**Kick-off: exhaust oil mist filter for a rotary vacuum pump**

Users of our 150 L/s oil-sealed pumps find oil smoke in their ducts and lose pump oil. We need an oil mist filter that mounts on the pump's exhaust. Plan for 300 a year.

**Fits to**
- Pump exhaust: upward-facing DN100 PN6 flange, 210 mm outside, four 18 mm holes on 170 mm. It carries the whole filter.
- Outlet: the customer's hose, which clips on a 114.3 mm pipe end.
- Space: 1,050 mm above the flange, inside a 700 mm circle on its axis.
- Dry mass: 50 kg at most.

**Duty**
- 540 m³/h of air, water vapour and mineral oil mist, 5 to 80 °C.
- No visible smoke at the outlet. Pressure loss when new: 8 kPa at most.
- The pump's exhaust must never see more than 50 kPa gauge, even with the filter clogged. No unfiltered gas may pass below 25 kPa.
- The housing bears 50 kPa gauge without leaking or taking a set.
- The motor shakes the pump at 24 Hz. On a rigid flange the filter's lowest rocking frequency is to be 30 Hz or more. It must also bear 1 g sideways.

**Oil**
- Caught oil returns to the pump by itself, at every throughput.
- If the return stops, the filter holds 7 L before oil reaches the filter element.

**Safety and service**
- No metal in the mist may be electrically floating.
- One fitter changes the element with hand tools, with the housing left on the pump. An inner part put back upside down must show before the pump starts.

**Our shop**
We are a small filter works: sheet metal, welding and turning. The volume carries no moulds or large press tools. A small press tool is acceptable only for a piece that also goes into spare elements.

---

## What the numbers ask for

- **Flow.** 540 m³/h is 0.15 m³/s. In a 114.3 x 3 pipe (bore 108.3) that is 16 m/s.
- **Pressure.** 50 kPa inside the 424 mm gasket bore lifts the lid with 7.1 kN, or 0.9 kN per bolt with eight bolts.
- **Shaking.** About 43 kg with its centre some 0.5 m above the flange gives 210 N m at 1 g sideways.

## Upright can, gas from the inside out

The can stands on its inlet pipe. Gas rises into a cartridge, passes outward and leaves through the lid.

| Choice | Taken | Alternative, and why it loses |
|---|---|---|
| Flow direction | Outward; clean gas climbs a 78 mm gap at 1.8 m/s | Inward: clean gas leaves through the 200 mm bore at 4.8 m/s, past the dripping oil |
| Media | 90 pleats, 20 mm deep | Plain cylinder: even in a 700 mm can it has less area, and 5 mm ends (15 kg each) plus a 2 mm wall (19 kg) use up the 50 kg |
| Oil return | Tube to the inlet neck with a non-return valve | Gravity leg for full flow: 8 kPa needs 0.94 m of oil between drain and neck, so the filter would be over 1.7 m high |
| Holding the can | Floor plus a second plate with arms | Floor alone: estimated to rock at 17 Hz, below the motor |
| Clogging | Spring-loaded relief valve | Bursting disc: stays open until someone replaces it |

## Cartridge and smoke

The pleats give 180 x 20.1 x 372 mm = 1.35 m² between the resin beds, so gas crosses the glass fibre at 11 cm/s. A 4 mm felt sleeve takes the merged drops and lets them run down. An inner mesh tube, the core, stands on both end caps and sets the 400 mm length. An outer cage holds the pack against the outward push.

Ahead of the media, a deflector over the inlet turns coarse spray down onto the seat plate, from where it runs back down the inlet once the flow drops.

## Where the oil goes

The inlet pipe runs 62 mm above the floor as a standpipe. The sump round it holds 7.2 L under the seat plate and 0.8 L more up to the cartridge's cap.

The drain is 135 mm above the return port: 0.135 x 870 x 9.81 = 1.15 kPa. The valve needs 0.3 kPa, so an almost empty sump drains only while the cartridge drops less than about 0.85 kPa. Above that the valve shuts, which keeps mist out of the tube, and the sump stores oil.

## Keeping the can from rocking

The seat plate is 260 mm across with six 60 mm arms welded to the shell. It ties the top of the standpipe to the wall 57 mm above the floor. I estimate 37 Hz on a rigid flange. The neck sees 210 N m / 28,400 mm³ = 7.4 MPa; trebled at the return port's hole, that is still only 22 MPa.

## Squeezing the seals by a fixed amount

An M12 stud rises from a bridge on the seat. The fitter sets two jammed stop nuts level with the top cap of the unclamped cartridge. The valve guide's tail lands on them, so each 8 mm end seal closes to 6.4 mm (20%) whatever the cartridge's exact length. Plate and stud give a little under load, and I expect about 16%. The cap nut's 25 N m locks against the stop nuts and not through the cartridge.

Sloping fins centre both ends of the cartridge. If the top plate is put in upside down, the guide stands on the stop nuts and the fins hold the lid 37 mm off.

## Relief before 50 kPa

The spring gives 7.0 N/mm x 26 mm = 182 N. Pressure acts between the 90 mm seal bore and the 22 mm guide bore, on 5,980 mm², so the disc lifts at about 30 kPa, or 32 with its weight and the O-ring's drag. Six 20 mm ports open 1,885 mm²; the gap under the disc at 8 mm lift is 2,260 mm². I estimate 43 kPa at full flow.

## Lid joint

Eight M8 bolts on 445 mm, at 9 N m, pull about 5.6 kN each (9 / (0.2 x 0.008)). They squeeze a 6 mm soft gasket to 5.2 mm. As a solid plate held at the bolts, the 5 mm lid sees 1.24 x 0.05 x 222.5² / 25 = 123 MPa, perhaps double at the outlet hole. The bolts also bend lid and rim over the soft gasket, so both are S355.

## Pieces, at 300 a year

| Piece | Material | Process and what it asks |
|---|---|---|
| Shell | S235, 2 mm | Laser, roll, butt weld |
| Floor, rim, lid | S355, 5 mm | Laser; the floor is cut from inside the rim |
| Seat, guide fins, top fins, top plate | S235, 5 mm (top plate 8) | Laser; webs wider than the plate is thick |
| Bridge | S235, 5 mm | Laser, four bends of 6 mm inside radius |
| Inlet flange | S235, 12 mm | Laser, then faced to 10 mm and socketed |
| Pipes | S235 | Sawn; the inlet pipe is drilled |
| Weld rings on lid and flange | S235, 4 mm rod | Rolled, laid in and fused |
| Drain bosses, valve guide | S235 | Turned; must weld |
| Relief disc, spring retainer | Aluminium 6061-T6 | Turned in two set-ups |
| Deflector | DC01, 1 mm | Spun; flat centre, round corners |
| Core, cage | Galvanised DX51D, 0.8 mm | Punched, rolled, welded; plain strip at the seam |
| End caps | Galvanised DX51D, 0.8 mm | Pressed; the tool also serves spare cartridges |
| Potting | Polyurethane | Poured, one end at a time |
| Drain sleeve | Polyester felt | Cut, wrapped, heat seamed |
| Gasket, end seals, disc seal | Nitrile | Steel-rule die; even thickness |
| Relief spring | Stainless wire | Coiled, closed ends |

The housing is powder coated after welding, with threads, flange face, the seat's seal ring and all bolt seats on lid, rim and flange masked.

**Bought:** pleated media between wire screens, 0.5 mm stainless tie wire, a serrated M16 washer for the pump's flange, O-ring, circlip, weld nut, stud, nuts, cap nut, bonded seal, lid bolts and lock nuts, push-in fittings, non-return valve and 10 mm PA12 tube.

## Order of assembly

1. Weld flange, bosses, floor, seat, bridge and fins to the inlet pipe, then shell and rim. Weld the outlet pipe into the lid. Leak test and coat.
2. Screw in the stud; lock it with the deflector and its nut.
3. Tack core and cage to the lower cap, pour its resin, add sleeve and media. Thread the tie wire through two neighbouring openings of the core's top row and the pleats behind them, 11 mm below the core's end, and twist it tight over the pack. Turn over and pot the other end, where the resin reaches 13 mm up the core and covers the wire; glue on the seals.
4. Build the relief valve on the top plate.
5. Lower in the cartridge, set the stop nuts, fit top plate, bonded seal and cap nut.
6. Fit gasket and lid, then the oil line.

## Check against the brief

The model below still lacks the safety valve and the float-valve return named here; these two and the unsettled headroom hold up its release. The tie wire and the serrated washer aren't drawn yet either.

| Target | Verdict |
|---|---|
| DN100 PN6 flange, 114.3 mm outlet | Met on outside and drilling. The flange is only 10 mm thick and needs a full-face gasket |
| 1,050 mm high, 700 mm circle | Met: 950 mm, and 593 mm over the gasket's tail |
| 50 kg | Met as drawn: about 43 kg. The safety valve and the float-valve return must keep to the other 7 kg and, above the flange, to the 700 mm circle |
| No smoke; 8 kPa when new | To be tested; I expect under 7 kPa |
| 25 to 50 kPa relief | **Missed with a blocked outlet**, else to be tested; opens at about 32, full flow at an estimated 43. A throttled outlet duct adds to this. The inlet neck needs a safety valve to the open that passes the full flow below 50 kPa; its size, its setting beside the inner valve and the neck's strength and stiffness round its hole must be worked out, and its mist led away from people |
| Housing at 50 kPa | To be tested. The weak spot is the gasket midway between bolts, with an estimated 0.25 mm of squeeze left |
| 5 to 80 °C, oil and water | To be tested on resin and seals. Not for corrosive gas or oxygen |
| 30 Hz | To be tested; 37 Hz estimated. A soft pump flange lowers it, so tap-test the first unit |
| 1 g sideways | To be tested. By hand sums the neck sees 22 MPa and the flange about 50, and a full sump adds about 9%; the welds at floor and arms are not worked out |
| Oil returns at every throughput | **Missed.** It returns at low flow and at rest. For long runs at high flow the installer must lead the tube to the pump's gas-ballast return and plug the neck. This must become the standard line, with a float valve that keeps gas out of it and a valve that shuts with the motor, or the sump empties into the pumping chamber at rest. Its size must be tested on the pump up to full flow, where the ballast port hardly sucks, and some end vacuum may be lost |
| 7 L held | Met: 8 L |
| No floating metal | To be tested with a meter, from each part to the pump. Paint under the bolts would leave housing and lid floating, so their seats are bare steel. The lid's bolts, at 5.6 kN each, earth it to the rim whichever way round it goes on. One flange bolt earths the housing, with the serrated washer on the pump's side to cut through the pump's own paint. Bare seats can rust, so the fitter measures again at each element change. The media's outer screen lies on felt and the inner one merely rests on the core, so the tie wire joins both to the core: 80 mm of it has 0.08 x 0.73 / 0.196 = 0.3 Ω, where static allows 1 MΩ. Core and cage are tacked to the lower cap, and antistatic seals earth the caps to seat and top plate |
| Element change, wrong way up | **Missed on headroom:** lid, cap nut and top plate come off from above with hand tools, but lifting the cartridge over the rim at 785 mm takes about 1,200 mm above the flange, not 1,050. Can the buyer keep that height free during the change? If not, the element, still in one piece in the model below, must come in two halves, with one more joint to seal. Two more resin beds then take 28 of the 372 mm of media and lift the expected 7 kPa to 7.6, so the 8 kPa must be tested on that element. A top plate put in upside down does show. The element has the same cap and seal at both ends, so it works either way up. The stop nuts must be checked against each new cartridge |

design.py (build123d, millimetres) builds the pieces and their assembly, and ends with product, the parts list, where each made piece names the folder of its shop programs. Its other words: bodies: what moves as one, the first standing still; joins: how the copies of a body hold; joints: a tree, each at 0 in the pose drawn; flexible: thin and springy; stops: copies that meet at the end of a range; springs: their two ends; cables: drawn only; order: each copy with the way it comes from, and how far; show: about six seconds of the product at work; stands: false if it is held, hung or bolted down; mounted: what a wall, door or bench holds; part_of: the larger machine; in_place: wound, tied or threaded where it sits; yearly: how many are made in a year; spec: the ratings, loads, sizes and flows of such a product; harnesses: wires and cables with their ends, holds and runs, cut to length.

FILE: design.py
"""Oil mist filter for the exhaust of a 150 L/s oil-sealed vacuum pump."""
from math import cos, degrees, pi, radians, sin, tan

from build123d import *


# Housing
SHELL_D, SHELL_H, SHEET_T = 420, 560, 2
PLATE_T = 5
FIT_UP = 0.4  # play on the diameter of welded joints; the kerf offset is set to suit each lot of pipes and shells
BREAK = 0.5  # chamfer on turned edges
PIPE_D, PIPE_WALL = 114.3, 3
OUTLET_L, OUTLET_DROP = 180, 20  # it runs on below the lid and stiffens it
INLET_L = 285  # runs on through the floor as a standpipe
FLOOR_Z = 225
BEAD_D = 4  # the filler of the fillets on lid and flange is laid in as a ring of rod and fused

# Inlet flange: outside and drilling to EN 1092-1 DN100 PN6; it is thinner, for a full-face gasket and 0.5 bar
FLANGE_D, FLANGE_T = 210, 10
FLANGE_PCD, FLANGE_HOLE, FLANGE_HOLES, FLANGE_ANGLE = 170, 18, 4, 40
FLANGE_BORE, SOCKET_D, SOCKET_DEPTH = 108, 116, 3  # bore, and socket of the standard's size for the pipe

# Lid joint
LID_D, LID_PCD, LID_HOLE, LID_BOLTS = 470, 445, 9, 8
GASKET_D, GASKET_BORE, GASKET_T, GASKET_GAP = 484, 424, 6, 5.2  # 40 Shore A, squeezed 13% by 9 N m on the bolts
TAIL_R, TAIL_ROOT, TAIL_TIP, TAIL_ANGLE = 292, 24, 10, 16
BOLT_D, BOLT_L, BOLT_AF, BOLT_HEAD = 8, 25, 13, 5.3
LID_NUT_H, LID_LOCK_H = 4.5, 6.8  # thin lock nuts ISO 10511, so that two pitches pass the nylon

# Oil return: two ports ISO 228 G1/4, push-in fittings, PA12 tube and a non-return valve at its low end
# The valve is shut while the pump moves much gas; the sump holds 8 litres, and drains at low flow and at rest
PORT_D, PORT_PITCH, PORT_DRILL, PORT_DEPTH = 13.157, 1.337, 11.8, 12
BOSS_D, BOSS_L, BOSS_HOLE = 22, 25, 18
DRAIN_R, RETURN_Z = 178, 95
FITTING_AF, FITTING_L, FITTING_THREAD = 17, 22, 8
CHECK_AF, CHECK_L = 19, 26
TUBE_D, TUBE_BORE, TUBE_L = 10, 7.5, 420  # long enough for bends of R60

# Cartridge seat, guide fins, bridge, stud and spray deflector
SEAT_D = 260
ARMS, ARM_W, ARM_ROOT = 6, 60, 10
FINS, FIN_ANGLE, FIN_PLAY = 4, 45, 1
FIN_BACK, FIN_TIP, FIN_H, FIN_LAND = 66, 72, 60, 18  # the tips stand inside the deflector's rim
BRIDGE_W, BRIDGE_H, BRIDGE_TOP, BRIDGE_SPAN, BRIDGE_ANGLE, BRIDGE_BEND = 50, 110, 36, 180, 68, 6
WELD_NUT_AF, WELD_NUT_H, PILOT_D, PILOT_H, PILOT_HOLE = 19, 10, 14.7, 0.8, 14.8  # DIN 929, M12
STUD_D, STUD_L, STUD_HOLE, STUD_TIP = 12, 400, 13, 11
NUT_AF, NUT_H = 18, 10.8
DOME_D, DOME_H, DOME_HEX, DOME_DEPTH = 17.1, 24, 9.6, 14.4  # cap nut DIN 1587
WASHER_D, WASHER_BORE, WASHER_T = 19, 12.7, 1.5
CONE_D, CONE_FLAT, CONE_ANGLE, CONE_T, CONE_BEND, CONE_SKIRT = 150, 70, 40, 1, 5, 12

# Cartridge
CART_D, CART_BORE, CART_L = 260, 200, 400
CAP_T, CAP_H, CAP_BEND = 0.8, 15, 2.5
POTTING_H = 14  # nearly level with the lip, so that no oil stands in the cap
MESH_T, MESH_PLAY = 0.8, 0.2
MESH_W, MESH_H, MESH_TIP = 22, 11, 2
MESH_PITCH, ROW_PITCH, MESH_ROWS = 28, 9, 42  # from resin to resin; their long way lies round the tube, to bear the hoop load
MESH_SEAM = 10  # least plain width at the weld
SLEEVE_T = 4
PLEATS, MEDIA_T, PLEAT_TIP = 90, 2, 5  # short, close pleats, folded together with a wire screen on each face
SEAL_D, SEAL_BORE, SEAL_T, SEAL_GAP = 238, 222, 8, 6.4  # solid, 40 Shore A, squeezed up to 20% by about 3 kN

# Top plate with a relief valve that opens at about 32 kPa and passes the full flow under 43 kPa
TOP_T = 8
RELIEF_PCD, RELIEF_HOLE, RELIEF_HOLES = 64, 20, 6
GUIDE_BORE, GUIDE_PLAY, GUIDE_H, GUIDE_HOLE = 22, 0.2, 59, 19.4
DISC_D, DISC_T, HUB_D, HUB_H = 100, 5, 28, 22
FACE_D, FACE_T, FACE_W, LIP_H = 96, 3, 3, 1.5  # a narrow ring inside the disc's lip seats round the ports; it gives 0.2
ORING_BORE, ORING_CORD, ORING_LEAD = 18, 2, 1.5
GLAND_D, GLAND_W, GLAND_Z = 18.5, 2.7, 16
RETAINER_D, RETAINER_T = 39, 3
CLIP_D, CLIP_T, CLIP_GROOVE, CLIP_SLOT = 27, 1.2, 21, 1.3  # DIN 471, 22 x 1.2
SPRING_D, SPRING_WIRE, SPRING_COILS, SPRING_FREE, SPRING_L = 37, 3.5, 5, 68, 42
LIFT = 8

# Sizes that follow
SHELL_BORE = SHELL_D - 2 * SHEET_T
FLOOR_D = SHELL_BORE - FIT_UP
RIM_BORE = SHELL_D + FIT_UP
PIPE_BORE = PIPE_D - 2 * PIPE_WALL
PIPE_HOLE = PIPE_D + FIT_UP
BEAD_R = (PIPE_D + BEAD_D) / 2
PACK_Z = CAP_T + CAP_BEND
PACK_L = CART_L - 2 * PACK_Z
CORE_L = CART_L - 2 * CAP_T  # the core stands on the flat of both caps, and sets the cartridge's length
CORE_D = CART_BORE + 2 * (CAP_T + CAP_BEND + MESH_T)
CAGE_D = CART_D - 2 * (CAP_T + MESH_PLAY)
SLEEVE_D = CAGE_D - 2 * MESH_T
MEDIA_D = SLEEVE_D - 2 * SLEEVE_T
GUIDE_D = GUIDE_BORE - GUIDE_PLAY
GUIDE_TAIL = TOP_T + 2 * SEAL_GAP - SEAL_T  # for stop nuts that are set level with the top cap of the unclamped cartridge
SKIRT_H = DISC_T + SPRING_L - HUB_H - LIFT

# Levels
RIM_Z = FLOOR_Z + SHELL_H
LID_Z = RIM_Z + GASKET_GAP
HEIGHT = LID_Z - OUTLET_DROP + OUTLET_L
SEAT_Z = FLANGE_T - SOCKET_DEPTH + INLET_L
BRIDGE_Z = SEAT_Z + BRIDGE_H
CART_Z = SEAT_Z + SEAL_GAP
TOP_Z = CART_Z + CART_L + SEAL_GAP
VALVE_Z = TOP_Z + TOP_T
SPRING_Z = VALVE_Z + FACE_T + DISC_T
CLIP_Z = SPRING_Z + SPRING_L + RETAINER_T
CLAMP_Z = VALVE_Z + GUIDE_H + WASHER_T

# Hole patterns as (diameter, places)
LID_HOLES = LID_HOLE, PolarLocations(LID_PCD / 2, LID_BOLTS).locations
FLANGE_BOLTS = FLANGE_HOLE, PolarLocations(FLANGE_PCD / 2, FLANGE_HOLES, FLANGE_ANGLE).locations
RELIEF_PORTS = RELIEF_HOLE, PolarLocations(RELIEF_PCD / 2, RELIEF_HOLES).locations
DRAIN_PORT = BOSS_HOLE, [Location((0, DRAIN_R))]


def ring(outside, bore, height, holes=None):
    """A ring or tube standing on z = 0, with a pattern of holes if it has one."""
    with BuildPart() as part:
        with BuildSketch():
            Circle(outside / 2)
            Circle(bore / 2, mode=Mode.SUBTRACT)
            if holes:
                diameter, places = holes
                with Locations(*places):
                    Circle(diameter / 2, mode=Mode.SUBTRACT)
        extrude(amount=height)
    return part.part


def torus(radius, cord):
    with BuildPart() as part:
        Torus(radius, cord / 2)
    return part.part


def rims(part, z):
    """The circular edges at height z, from the smallest to the largest."""
    return part.edges().filter_by(GeomType.CIRCLE).filter_by_position(Axis.Z, z - 0.01, z + 0.01).sort_by(SortBy.RADIUS)


def make_inlet_flange():
    with BuildPart() as part:
        add(ring(FLANGE_D, FLANGE_BORE, FLANGE_T, FLANGE_BOLTS))
        with BuildSketch(Plane.XY.offset(FLANGE_T)):
            Circle(SOCKET_D / 2)
        extrude(amount=-SOCKET_DEPTH, mode=Mode.SUBTRACT)
    return part.part


def make_inlet_pipe():
    with BuildPart() as part:
        add(ring(PIPE_D, PIPE_BORE, INLET_L))
        with BuildSketch(Plane.YZ):
            with Locations((0, RETURN_Z - FLANGE_T + SOCKET_DEPTH)):
                Circle(BOSS_HOLE / 2)
        extrude(amount=PIPE_D, mode=Mode.SUBTRACT)
    return part.part


def make_floor():
    return ring(FLOOR_D, PIPE_HOLE, PLATE_T, DRAIN_PORT)


def make_shell():
    return ring(SHELL_D, SHELL_BORE, SHELL_H)


def make_rim():
    return ring(LID_D, RIM_BORE, PLATE_T, LID_HOLES)


def make_lid():
    return ring(LID_D, PIPE_HOLE, PLATE_T, LID_HOLES)


def make_outlet_pipe():
    return ring(PIPE_D, PIPE_BORE, OUTLET_L)


def make_weld_bead():
    return torus(BEAD_R, BEAD_D)


def make_lid_gasket():
    with BuildPart() as part:
        add(ring(GASKET_D, GASKET_BORE, GASKET_T, LID_HOLES))
        with BuildSketch(Plane.XY.rotated((0, 0, TAIL_ANGLE))):  # handling tail
            with BuildLine():
                sides = Polyline((TAIL_R, TAIL_TIP / 2), (LID_D / 2, TAIL_ROOT / 2),
                                 (LID_D / 2, -TAIL_ROOT / 2), (TAIL_R, -TAIL_TIP / 2))
                TangentArc(sides @ 1, sides @ 0, tangent=sides % 1)
            make_face()
        extrude(amount=GASKET_T)
    return part.part


def make_drain_boss():
    """A G1/4 weld boss for each end of the drain line: shoulder on z = 0, spigot through the wall below."""
    with BuildPart() as part:
        add(ring(BOSS_D, PORT_DRILL, BOSS_L))
        chamfer(rims(part, BOSS_L)[-1], BREAK)
        with Locations((0, 0, -PLATE_T)):
            add(ring(BOSS_HOLE - FIT_UP, PORT_DRILL, PLATE_T))
        with Locations((0, 0, BOSS_L)):
            Hole(PORT_D / 2, PORT_DEPTH)
    return part.part


def make_cartridge_seat():
    """Its arms tie the top of the standpipe to the shell, so that the can does not rock on its flat floor."""
    with BuildPart() as part:
        with BuildSketch() as outline:
            Circle(SEAT_D / 2)
            with PolarLocations(0, ARMS):
                Rectangle(SHELL_D / 2, ARM_W, align=(Align.MIN, Align.CENTER))
            fillet(outline.vertices().sort_by_distance((0, 0, 0))[:2 * ARMS], ARM_ROOT)
            Circle(FLOOR_D / 2, mode=Mode.INTERSECT)
            Circle(PIPE_HOLE / 2, mode=Mode.SUBTRACT)
        extrude(amount=PLATE_T)
    return part.part


def make_guide_fin():
    """Leads the cartridge's bore to the middle of the seat; x is the radius, y the height."""
    land = CART_BORE / 2 - FIN_PLAY
    with BuildPart() as part:
        with BuildSketch():
            Polygon((FIN_BACK, 0), (land, 0), (land, FIN_LAND), (FIN_TIP, FIN_H), (FIN_BACK, FIN_H), align=None)
        extrude(amount=PLATE_T / 2, both=True)
    return part.part


def make_top_fin():
    """The same fin under the top plate; if the plate lies upside down, the fins keep the lid off."""
    return make_guide_fin()


def make_bridge():
    """An A-frame over the inlet that takes the pull of the stud down to the seat."""
    rise = BRIDGE_H - PLATE_T
    knee = BRIDGE_TOP / 2
    heel = knee + rise / tan(radians(BRIDGE_ANGLE))
    mitre = PLATE_T * tan(radians(BRIDGE_ANGLE / 2))
    with BuildPart() as part:
        with BuildSketch(Plane.XZ):
            with BuildLine():
                under = FilletPolyline((0, rise), (knee, rise), (heel, 0), (BRIDGE_SPAN / 2, 0),
                                       radius=(BRIDGE_BEND, BRIDGE_BEND + PLATE_T))
                over = FilletPolyline((0, BRIDGE_H), (knee + mitre, BRIDGE_H), (heel + mitre, PLATE_T),
                                      (BRIDGE_SPAN / 2, PLATE_T), radius=(BRIDGE_BEND + PLATE_T, BRIDGE_BEND))
                Line(under @ 0, over @ 0)
                Line(under @ 1, over @ 1)
            make_face()
            mirror(about=Plane.YZ)
        extrude(amount=BRIDGE_W / 2, both=True)
        with Locations((0, 0, BRIDGE_H)):
            Hole(PILOT_HOLE / 2)
    return part.part


def cone_profile():
    """The inside of the deflector as (r, z), from the stud hole to the rim."""
    fall = (CONE_D - CONE_FLAT) / 2 * tan(radians(CONE_ANGLE))
    with BuildLine() as line:
        FilletPolyline((STUD_HOLE / 2, 0), (CONE_FLAT / 2, 0), (CONE_D / 2, fall), (CONE_D / 2, fall + CONE_SKIRT), radius=CONE_BEND)
    return line.wire()


def make_deflector():
    """A hat whose skirt sheds coarse spray straight down onto the seat, away from the media."""
    inside = cone_profile()
    with BuildPart() as part:
        with BuildSketch(Plane.XZ):
            with BuildLine():
                add(inside)
                offset(amount=CONE_T, side=Side.RIGHT)
            make_face()
        revolve(axis=Axis.Z)
    return part.part


def trough(inset, top):
    """A ring with the end cap's section, so far inside the cap's skin, up to the height top."""
    with BuildPart() as part:
        with Locations((0, 0, inset)):
            add(ring(CART_D - 2 * inset, CART_BORE + 2 * inset, top - inset))
        fillet(rims(part, inset), CAP_BEND + CAP_T - inset)
    return part.part


def make_end_cap():
    with BuildPart() as part:
        add(trough(0, CAP_H))
        add(trough(CAP_T, CAP_H), mode=Mode.SUBTRACT)
    return part.part


def mesh_hole():
    """A diamond whose two sharp tips are blunted."""
    w, h, tip = MESH_W / 2, MESH_H / 2, MESH_TIP / 2
    return [(w, -tip), (w, tip), (0, h), (-w, tip), (-w, -tip), (0, -h)]


def mesh_columns(diameter):
    """How many diamonds stand in each row."""
    return int((pi * (diameter - MESH_T) - MESH_SEAM) / MESH_PITCH - 0.5)


def mesh_place(diameter, length, column, row):
    """The middle of a diamond: how far clockwise from the side opposite the seam, and how high. Odd rows are staggered."""
    return (column + row % 2 / 2 - (mesh_columns(diameter) - 0.5) / 2) * MESH_PITCH, length / 2 + (row - (MESH_ROWS - 1) / 2) * ROW_PITCH


def mesh_tube(diameter, length):
    places = [mesh_place(diameter, length, column, row) for row in range(MESH_ROWS) for column in range(mesh_columns(diameter))]
    with BuildPart() as diamond:
        with BuildSketch(Plane.YZ):
            Polygon(*mesh_hole())
        extrude(amount=4 * MESH_T, both=True)
    with BuildPart() as part:
        with BuildSketch(Plane.XZ):
            with Locations((diameter / 2, 0)):
                Rectangle(MESH_T, length, align=(Align.MAX, Align.MIN))
        revolve(axis=Axis.Z)
        with Locations(*[Rot(Z=-degrees(2 * arc / (diameter - MESH_T))) * Pos(-diameter / 2, 0, z) for arc, z in places]):
            add(diamond.part, mode=Mode.SUBTRACT)
    return part.part


def make_core():
    return mesh_tube(CORE_D, CORE_L)


def make_cage():
    return mesh_tube(CAGE_D, PACK_L)


def pleat_outline(root_d, root_w, crest_d, crest_w):
    """One face of the pleated pack, from the diameters and widths of its roots and crests."""
    pitch = 2 * pi / PLEATS
    corners = [(root_d, -root_w / root_d), (root_d, root_w / root_d),
               (crest_d, pitch / 2 - crest_w / crest_d), (crest_d, pitch / 2 + crest_w / crest_d)]
    return [(d / 2 * cos(n * pitch + a), d / 2 * sin(n * pitch + a)) for n in range(PLEATS) for d, a in corners]


def make_filter_media():
    fold = PLEAT_TIP - 2 * MEDIA_T
    with BuildPart() as part:
        with BuildSketch():
            Polygon(*pleat_outline(CORE_D + 2 * MEDIA_T, fold, MEDIA_D + MEDIA_T, PLEAT_TIP), align=None)
            Polygon(*pleat_outline(CORE_D - MEDIA_T, PLEAT_TIP, MEDIA_D - 2 * MEDIA_T, fold), align=None, mode=Mode.SUBTRACT)
            Circle(MEDIA_D / 2, mode=Mode.INTERSECT)  # the folds lie on sleeve and core
            Circle(CORE_D / 2, mode=Mode.SUBTRACT)
        extrude(amount=PACK_L)
    return part.part


def make_drain_sleeve():
    return ring(SLEEVE_D, MEDIA_D, PACK_L)


def make_potting():
    with BuildPart() as part:
        add(trough(CAP_T, POTTING_H))
        add(ring(CORE_D, CART_BORE, CAP_H), mode=Mode.SUBTRACT)
        with Locations((0, 0, PACK_Z)):  # media, sleeve and cage are shorter than the core, and end in the resin
            add(ring(CART_D, MEDIA_D, CAP_H), mode=Mode.SUBTRACT)
            add(make_filter_media(), mode=Mode.SUBTRACT)
    return part.part


def make_end_seal():
    return ring(SEAL_D, SEAL_BORE, SEAL_T)


def make_top_plate():
    return ring(SEAT_D, GUIDE_HOLE, TOP_T, RELIEF_PORTS)


def make_valve_guide():
    """Guides the relief disc, and passes the clamp nut's force to the top plate."""
    with BuildPart() as part:
        add(ring(GUIDE_D, STUD_HOLE, GUIDE_H))
        with Locations((0, 0, -GUIDE_TAIL)):
            add(ring(GUIDE_HOLE - FIT_UP, STUD_HOLE, GUIDE_TAIL))
        with Locations((0, 0, CLIP_Z - VALVE_Z + CLIP_T - CLIP_SLOT)):
            add(ring(CLIP_D, CLIP_GROOVE, CLIP_SLOT), mode=Mode.SUBTRACT)
        with Locations((0, 0, GLAND_Z)):
            add(ring(HUB_D, GLAND_D, GLAND_W), mode=Mode.SUBTRACT)
        chamfer([rims(part, GUIDE_H)[-1], rims(part, -GUIDE_TAIL)[-1]], BREAK)
    return part.part


def spring_seat(diameter, thickness, height):
    """A plate on z = 0 with a hub that centres the spring and slides on the guide."""
    with BuildPart() as part:
        add(ring(diameter, GUIDE_BORE, thickness))
        add(ring(HUB_D, GUIDE_BORE, height))
        chamfer([*rims(part, height), rims(part, thickness)[-1]], BREAK)
    return part.part


def make_relief_disc():
    """Its lip centres the seal, and holds it against the escaping gas."""
    with BuildPart() as part:
        add(spring_seat(DISC_D, DISC_T, HUB_H))
        with Locations((0, 0, -LIP_H)):
            add(ring(DISC_D, FACE_D, LIP_H))
        with Locations((0, 0, ORING_LEAD / 2)):  # lead-in for the O-ring
            Cone(GUIDE_BORE / 2 + BREAK, GUIDE_BORE / 2, ORING_LEAD, mode=Mode.SUBTRACT)
    return part.part


def make_spring_retainer():
    """Its skirt ends the lift of the disc."""
    return spring_seat(RETAINER_D, RETAINER_T, RETAINER_T + SKIRT_H)


def make_disc_seal():
    return ring(FACE_D, FACE_D - 2 * FACE_W, FACE_T)


def make_hub_seal():
    return torus((ORING_BORE + ORING_CORD) / 2, ORING_CORD)


def make_relief_spring():
    return ring(SPRING_D, SPRING_D - 2 * SPRING_WIRE, SPRING_L)


def make_circlip():  # without its plier lugs
    with BuildPart() as part:
        add(ring(CLIP_D, CLIP_GROOVE, CLIP_T))
        Box(CLIP_D, 2 * CLIP_T, CLIP_T, align=(Align.MIN, Align.CENTER, Align.MIN), mode=Mode.SUBTRACT)
    return part.part


def hexagon(across, height, bore=0):
    with BuildPart() as part:
        with BuildSketch():
            Circle(0.58 * across)
        extrude(amount=height)
        chamfer(part.edges().filter_by(GeomType.CIRCLE), 0.07 * across)
        with BuildSketch():
            RegularPolygon(across / 2, 6, major_radius=False, rotation=30)
        extrude(amount=height, mode=Mode.INTERSECT)
        if bore:
            Hole(bore / 2)
    return part.part


def shank(diameter, length):
    with BuildPart() as part:
        with BuildSketch():
            Circle(diameter / 2)
        extrude(amount=-length)
        chamfer(rims(part, -length), BREAK)
    return part.part


def make_lid_bolt():
    with BuildPart() as part:
        add(hexagon(BOLT_AF, BOLT_HEAD))
        add(shank(BOLT_D, BOLT_L))
    return part.part


def make_lid_nut():
    with BuildPart() as part:
        add(hexagon(BOLT_AF, LID_NUT_H, BOLT_D))
        add(ring(BOLT_AF - 1, BOLT_D, LID_LOCK_H))
    return part.part


def make_weld_nut():
    with BuildPart() as part:
        add(hexagon(WELD_NUT_AF, WELD_NUT_H, STUD_D))
        with Locations((0, 0, -PILOT_H)):
            add(ring(PILOT_D, STUD_D, PILOT_H))
    return part.part


def make_stud():
    return shank(STUD_D, STUD_L)


def make_stud_nut():
    return hexagon(NUT_AF, NUT_H, STUD_D)


def make_clamp_nut():
    """A cap nut: with the bonded seal under it, no mist passes along the stud's thread."""
    with BuildPart() as part:
        with BuildSketch():
            Circle(DOME_D / 2)
        extrude(amount=DOME_H - DOME_D / 2)
        with Locations((0, 0, DOME_H - DOME_D / 2)):
            Sphere(DOME_D / 2)
        add(hexagon(NUT_AF, DOME_HEX))
        Cylinder(STUD_D / 2, 2 * DOME_DEPTH, mode=Mode.SUBTRACT)
    return part.part


def make_sealing_washer():
    return ring(WASHER_D, WASHER_BORE, WASHER_T)


def make_check_valve():  # it passes oil toward its male end; the rubber duckbill inside is not drawn
    with BuildPart() as part:
        add(shank(PORT_D, FITTING_THREAD))
        add(hexagon(CHECK_AF, CHECK_L))
        Hole(TUBE_BORE / 2)
        with Locations((0, 0, CHECK_L)):
            Hole(PORT_D / 2, PORT_DEPTH)
    return part.part


def make_tube_fitting():  # body, seals and collar as one piece
    with BuildPart() as part:
        add(shank(PORT_D, FITTING_THREAD))
        add(hexagon(FITTING_AF, FITTING_L / 2))
        add(ring(FITTING_AF - 1, TUBE_D, FITTING_L - 4))
        add(ring(TUBE_D + 3, TUBE_D, FITTING_L))
        with Locations((0, 0, FITTING_L - 2)):  # release collar
            add(ring(FITTING_AF + 1, TUBE_D, 2))
        Hole(TUBE_BORE / 2)
    return part.part


if __name__ == "__main__":
    DOWN, OUT = (180, 0, 0), (0, 90, 0)
    ends = [Location((0, 0, CART_Z)), Location((0, 0, CART_Z + CART_L), DOWN)]
    fin_places = [turn * Rot(X=90) for turn in PolarLocations(0, FINS, FIN_ANGLE)]
    nut_levels = [BRIDGE_Z + CONE_T,  # clamps the deflector, and locks the stud in the weld nut
                  VALVE_Z - GUIDE_TAIL - 2 * NUT_H, VALVE_Z - GUIDE_TAIL - NUT_H]  # jammed, they limit the seals' squeeze
    cap, potting, seal = make_end_cap(), make_potting(), make_end_seal()
    bolt, lid_nut, stud_nut, fitting = make_lid_bolt(), make_lid_nut(), make_stud_nut(), make_tube_fitting()
    boss, fin, top_fin, bead = make_drain_boss(), make_guide_fin(), make_top_fin(), make_weld_bead()
    assembly = Compound(children=[
        Location((0, 0, 0)) * make_inlet_flange(),  # Inlet flange-1
        Location((0, 0, FLANGE_T - SOCKET_DEPTH)) * make_inlet_pipe(),  # Inlet pipe-1
        *[Location((0, 0, z + BEAD_D / 2)) * bead for z in (FLANGE_T, LID_Z + PLATE_T)],  # Weld bead
        Location((0, 0, FLOOR_Z)) * make_floor(),  # Floor-1
        Location((0, DRAIN_R, FLOOR_Z), DOWN) * boss,  # Drain boss-1
        Location((PIPE_D / 2, 0, RETURN_Z), OUT) * boss,  # Drain boss-2
        Location((0, 0, SEAT_Z - PLATE_T)) * make_cartridge_seat(),  # Cartridge seat-1
        Location((0, 0, SEAT_Z)) * make_bridge(),  # Bridge-1
        Location((0, 0, BRIDGE_Z - PLATE_T), DOWN) * make_weld_nut(),  # Weld nut-1
        *[Location((0, 0, SEAT_Z)) * place * fin for place in fin_places],  # Guide fin
        Location((0, 0, FLOOR_Z), (0, 0, 90)) * make_shell(),  # Shell-1
        Location((0, 0, RIM_Z - PLATE_T)) * make_rim(),  # Rim-1
        Location((0, 0, CLAMP_Z + STUD_TIP)) * make_stud(),  # Stud-1
        Location((0, 0, BRIDGE_Z), DOWN) * make_deflector(),  # Deflector-1
        *[Location((0, 0, z)) * stud_nut for z in nut_levels],  # Stud nut
        Location((0, 0, CART_Z + CAP_T)) * make_core(),  # Core-1
        Location((0, 0, CART_Z + PACK_Z)) * make_filter_media(),  # Filter media-1
        Location((0, 0, CART_Z + PACK_Z)) * make_drain_sleeve(),  # Drain sleeve-1
        Location((0, 0, CART_Z + PACK_Z)) * make_cage(),  # Cage-1
        *[end * cap for end in ends],  # End cap
        *[end * potting for end in ends],  # Potting
        *[end * Location((0, 0, -SEAL_T)) * seal for end in ends],  # End seal
        Location((0, 0, TOP_Z)) * make_top_plate(),  # Top plate-1
        *[Location((0, 0, TOP_Z), DOWN) * place * top_fin for place in fin_places],  # Top fin
        Location((0, 0, VALVE_Z)) * make_valve_guide(),  # Valve guide-1
        Location((0, 0, VALVE_Z)) * make_disc_seal(),  # Disc seal-1
        Location((0, 0, VALVE_Z + GLAND_Z + GLAND_W / 2)) * make_hub_seal(),  # Hub seal-1
        Location((0, 0, VALVE_Z + FACE_T)) * make_relief_disc(),  # Relief disc-1
        Location((0, 0, SPRING_Z)) * make_relief_spring(),  # Relief spring-1
        Location((0, 0, CLIP_Z), DOWN) * make_spring_retainer(),  # Spring retainer-1
        Location((0, 0, CLIP_Z)) * make_circlip(),  # Circlip-1
        Location((0, 0, VALVE_Z + GUIDE_H)) * make_sealing_washer(),  # Sealing washer-1
        Location((0, 0, CLAMP_Z)) * make_clamp_nut(),  # Clamp nut-1
        Location((0, 0, RIM_Z + (GASKET_GAP - GASKET_T) / 2)) * make_lid_gasket(),  # Lid gasket-1
        Location((0, 0, LID_Z)) * make_lid(),  # Lid-1
        Location((0, 0, LID_Z - OUTLET_DROP)) * make_outlet_pipe(),  # Outlet pipe-1
        *[place * Location((0, 0, LID_Z + PLATE_T)) * bolt for place in LID_HOLES[1]],  # Lid bolt
        *[place * Location((0, 0, RIM_Z - PLATE_T), DOWN) * lid_nut for place in LID_HOLES[1]],  # Lid nut
        Location((0, DRAIN_R, FLOOR_Z - BOSS_L), DOWN) * fitting,  # Tube fitting-1
        Location((PIPE_D / 2 + BOSS_L, 0, RETURN_Z), OUT) * make_check_valve(),  # Check valve-1
        Location((PIPE_D / 2 + BOSS_L + CHECK_L, 0, RETURN_Z), OUT) * fitting,  # Tube fitting-2
    ])

STEEL, GALVANISED, ALUMINIUM = "mild steel S235", "galvanised steel DX51D", "aluminium 6061-T6"
LID_STEEL = "structural steel S355"  # the bolts bend lid and rim over the soft gasket; the floor nests inside the rim
WHITE, ZINC = "#e9e5e1 paint", "zinc steel"
UP, BELOW = [0, 0, 1], [0, 0, -1]
DRAIN_END = [0, DRAIN_R, FLOOR_Z - BOSS_L - FITTING_L / 2]
RETURN_END = [PIPE_D / 2 + BOSS_L + CHECK_L + FITTING_L / 2, 0, RETURN_Z]
SEAT_FINS, TOP_FINS = ([f"{name}-{n + 1}" for n in range(FINS)] for name in ("Guide fin", "Top fin"))


def made(name, material, finish, **more):
    return {name: {"folder": name.lower().replace(" ", "_"), "material": material, "finish": finish, **more}}


def pipe_thread(male, top):
    return {"male": male, "d": PORT_D, "pitch": PORT_PITCH, "from": [0, 0, top], "to": [0, 0, top - (FITTING_THREAD if male else PORT_DEPTH)]}


def put(copy, travel, way=UP):
    return {"put": [copy], "from": way, "travel": travel}


product = {
    "name": "Vacuum pump oil mist filter",
    "yearly": 300,
    "part_of": "oil-sealed vacuum pump",
    "stands": False, "mounted": ["Inlet flange-1"],
    "pieces": {
        **made("Inlet flange", STEEL, WHITE),
        **made("Inlet pipe", STEEL, WHITE),
        **made("Weld bead", STEEL, WHITE),
        **made("Floor", LID_STEEL, WHITE),
        **made("Drain boss", STEEL, WHITE, threads=[pipe_thread(False, BOSS_L)]),
        **made("Cartridge seat", STEEL, WHITE),
        **made("Bridge", STEEL, WHITE),
        **made("Guide fin", STEEL, WHITE),
        **made("Shell", STEEL, WHITE),
        **made("Rim", LID_STEEL, WHITE),
        **made("Lid", LID_STEEL, WHITE),
        **made("Outlet pipe", STEEL, WHITE),
        **made("Lid gasket", "rubber NBR", "black rubber"),
        **made("Deflector", "steel DC01", ZINC),
        **made("Core", GALVANISED, ZINC),
        **made("Cage", GALVANISED, ZINC),
        **made("End cap", GALVANISED, ZINC),
        **made("Drain sleeve", "felt", "white felt"),  # needled polyester
        **made("Potting", "cast polyurethane", "#d8c690 plastic"),
        **made("End seal", "rubber NBR", "black rubber"),  # an antistatic grade on conductive glue, which earths the cap
        **made("Top plate", STEEL, ZINC),
        **made("Top fin", STEEL, ZINC),
        **made("Valve guide", STEEL, ZINC),
        **made("Disc seal", "rubber NBR", "black rubber"),
        **made("Relief disc", ALUMINIUM, "aluminium"),
        **made("Spring retainer", ALUMINIUM, "aluminium"),
        **made("Relief spring", "stainless steel 304", "stainless steel"),
        "Filter media": {"bought": "borosilicate fibre coalescing filter media, pleated between two stainless wire screens, 1.4 m2",
                         "material": "glass fibre paper", "finish": "white felt", "grams": 1200},
        "Hub seal": {"bought": f"ORING {ORING_BORE}x{ORING_CORD}", "material": "rubber NBR", "finish": "black rubber"},
        "Weld nut": {"bought": f"weld nut DIN 929 M{STUD_D}, unplated", "material": STEEL, "finish": WHITE, "grams": 14,
                     "threads": [{"male": False, "d": STUD_D, "pitch": 1.75, "from": [0, 0, -PILOT_H], "to": [0, 0, WELD_NUT_H]}]},
        "Stud": {"bought": f"ROD M{STUD_D}x{STUD_L}", "finish": ZINC},  # class 8.8
        "Stud nut": {"bought": f"ISO4032 M{STUD_D}", "finish": ZINC},
        "Clamp nut": {"bought": f"DIN1587 M{STUD_D}", "finish": ZINC},  # 25 N m, which locks it through the guide on the stop nuts
        "Sealing washer": {"bought": "bonded seal washer M12, steel and NBR", "material": "steel", "finish": ZINC, "grams": 2},
        "Circlip": {"bought": "circlip DIN 471 22 x 1.2", "material": "spring steel", "finish": "blackened steel",
                    "grams": 2, "flexible": True},
        "Lid bolt": {"bought": f"ISO4017 M{BOLT_D}x{BOLT_L}", "finish": "blackened steel"},
        "Lid nut": {"bought": f"thin nylon-insert lock nut M{BOLT_D}", "material": "steel", "finish": "blackened steel", "grams": 4,
                    "threads": [{"male": False, "d": BOLT_D, "pitch": 1.25, "from": [0, 0, 0], "to": [0, 0, LID_NUT_H]}]},
        "Tube fitting": {"bought": "all-brass push-in fitting G1/4 for 10 mm tube, FKM seals, for oil to 120 C", "material": "brass",
                         "finish": "brass", "grams": 25, "threads": [pipe_thread(True, 0)]},
        "Check valve": {"bought": "non-return valve G1/4 female to male, FKM duckbill, opens at 0.3 kPa, for oil to 120 C", "material": "brass",
                        "finish": "brass", "grams": 55, "threads": [pipe_thread(True, 0), pipe_thread(False, CHECK_L)]},
    },
    "bodies": {"housing": ["Shell-1"], "poppet": ["Relief disc-1", "Disc seal-1"]},
    "joins": [
        # Arc welds, tacked in a jig and gas-tight all round; only two of the beads are drawn
        *[["Inlet pipe-1", other, "weld"] for other in ("Inlet flange-1", "Drain boss-2", "Floor-1", "Cartridge seat-1")],
        ["Drain boss-1", "Floor-1", "weld"], ["Shell-1", "Floor-1", "weld"], ["Rim-1", "Shell-1", "weld"],
        ["Outlet pipe-1", "Lid-1", "weld"], ["Valve guide-1", "Top plate-1", "weld"],
        *[["Weld bead-1", other, "weld"] for other in ("Inlet pipe-1", "Inlet flange-1")],
        *[["Weld bead-2", other, "weld"] for other in ("Outlet pipe-1", "Lid-1")],
        # MIG fillets across the tip of each arm, and along both sides of each foot and fin; the nut is projection welded
        *[["Cartridge seat-1", other, "weld"] for other in ("Shell-1", "Bridge-1", *SEAT_FINS)],
        *[["Top plate-1", fin, "weld"] for fin in TOP_FINS], ["Weld nut-1", "Bridge-1", "weld"],
        # Tacks earth core and cage to the lower cap
        ["Core-1", "End cap-1", "weld"], ["Cage-1", "End cap-1", "weld"],
        *[[f"Potting-{n}", other, "glue"] for n in (1, 2)
          for other in (f"End cap-{n}", "Core-1", "Filter media-1", "Drain sleeve-1", "Cage-1")],
        *[[f"End seal-{n}", f"End cap-{n}", "glue"] for n in (1, 2)],
        ["Disc seal-1", "Relief disc-1", "glue"],
    ],
    "joints": [{"name": "relief", "type": "slide", "on": "housing", "moves": "poppet", "at": [0, 0, VALVE_Z], "axis": UP,
                "range": [0, LIFT]}],
    "stops": [{"joint": "relief", "at": 0, "between": ["Disc seal-1", "Top plate-1"]},
              {"joint": "relief", "at": LIFT, "between": ["Relief disc-1", "Spring retainer-1"]}],
    "springs": [{"copy": "Relief spring-1", "from": ["poppet", [0, 0, SPRING_Z]], "to": ["housing", [0, 0, SPRING_Z + SPRING_L]]}],
    "harnesses": [{
        "name": "Oil return",
        "ends": {"sump": {"on": "Tube fitting-1", "by": "fitting", "at": DRAIN_END, "out": BELOW},
                 "neck": {"on": "Tube fitting-2", "by": "fitting", "at": RETURN_END, "out": [1, 0, 0]}},
        "runs": [["sump", TUBE_L, "neck"]],
        "cables": [{"kind": f"clear PA12 hose {TUBE_D}x{TUBE_BORE}", "d": TUBE_D, "from": "sump", "to": "neck"}],
    }],
    "order": [
        # Each weldment is leak tested and coated before anything is fitted to it
        {"put": ["Inlet flange-1"]}, put("Inlet pipe-1", 20), put("Weld bead-1", INLET_L), put("Drain boss-2", 20, [1, 0, 0]),
        put("Floor-1", 80), put("Drain boss-1", 20, BELOW), put("Cartridge seat-1", 20),
        {"group": "bridge", "steps": [{"put": ["Bridge-1"]}, put("Weld nut-1", BRIDGE_H, BELOW)]},
        put("@bridge", 20), {"put": SEAT_FINS, "from": UP, "travel": 130}, put("Shell-1", 190), put("Rim-1", 20),
        put("Stud-1", 440), put("Deflector-1", 450), put("Stud nut-1", 410),
        {"group": "cartridge", "steps": [
            {"put": ["End cap-1"]}, put("Core-1", 30), put("Cage-1", CART_L),
            # The resin goes into each cap before the media, and the pack is turned over for the second
            put("Drain sleeve-1", CART_L), put("Filter media-1", CART_L), {"put": ["Potting-1"], "in_place": "poured"},
            put("End cap-2", 30), {"put": ["Potting-2"], "in_place": "poured"},
            put("End seal-1", 20, BELOW), put("End seal-2", 20)]},
        put("@cartridge", SHELL_H), put("Stud nut-2", 130), put("Stud nut-3", 120),
        {"group": "relief valve", "steps": [
            {"put": ["Top plate-1"]}, put("Valve guide-1", 30), {"put": TOP_FINS, "from": BELOW, "travel": 20}, put("Hub seal-1", 50),
            {"group": "poppet", "steps": [{"put": ["Relief disc-1"]}, put("Disc seal-1", 20, BELOW)]},
            put("@poppet", 70), put("Relief spring-1", 70), put("Spring retainer-1", 40), put("Circlip-1", 20)]},
        put("@relief valve", 160), put("Sealing washer-1", 50), put("Clamp nut-1", 50),
        put("Lid gasket-1", 20),
        {"group": "cover", "steps": [{"put": ["Lid-1"]}, put("Outlet pipe-1", 40), put("Weld bead-2", OUTLET_L)]},
        put("@cover", 40),
        {"put": [f"Lid bolt-{n + 1}" for n in range(LID_BOLTS)], "from": UP, "travel": 40},
        {"put": [f"Lid nut-{n + 1}" for n in range(LID_BOLTS)], "from": BELOW, "travel": 20},
        put("Tube fitting-1", 20, BELOW), put("Check valve-1", 20, [1, 0, 0]), put("Tube fitting-2", 20, [1, 0, 0]),
    ],
    "show": [{"move": {"relief": LIFT}, "seconds": 2}, {"move": {"relief": LIFT / 2}, "seconds": 2},
             {"move": {"relief": 0}, "seconds": 2}],
    "spec": {
        "size": [None, GASKET_D, HEIGHT], "grams": 43000,
        "mates": [["Inlet flange-1", f"DN100 PN6 flange, PCD {FLANGE_PCD}"], ["Outlet pipe-1", f"plain pipe end {PIPE_D}"],
                  ["Drain boss-1", "G1/4"], ["Drain boss-2", "G1/4"]],
        "bar": 0.5, "range_c": [5, 80], "celsius": [5, 80], "meets": ["air", "mineral oil"],
        "wetted": ["Inlet pipe-1", "Shell-1", "Floor-1", "Lid-1", "Lid gasket-1", "Filter media-1", "End seal-1", "Disc seal-1"],
        "loads": [{"in": "Shell-1", "bar": 0.5}],
        "flows": [{"of": "air with oil mist", "bar": 0.5, "in": [0, 0, 3], "out": [0, 0, HEIGHT - 3], "bore": 80}],
    },
}
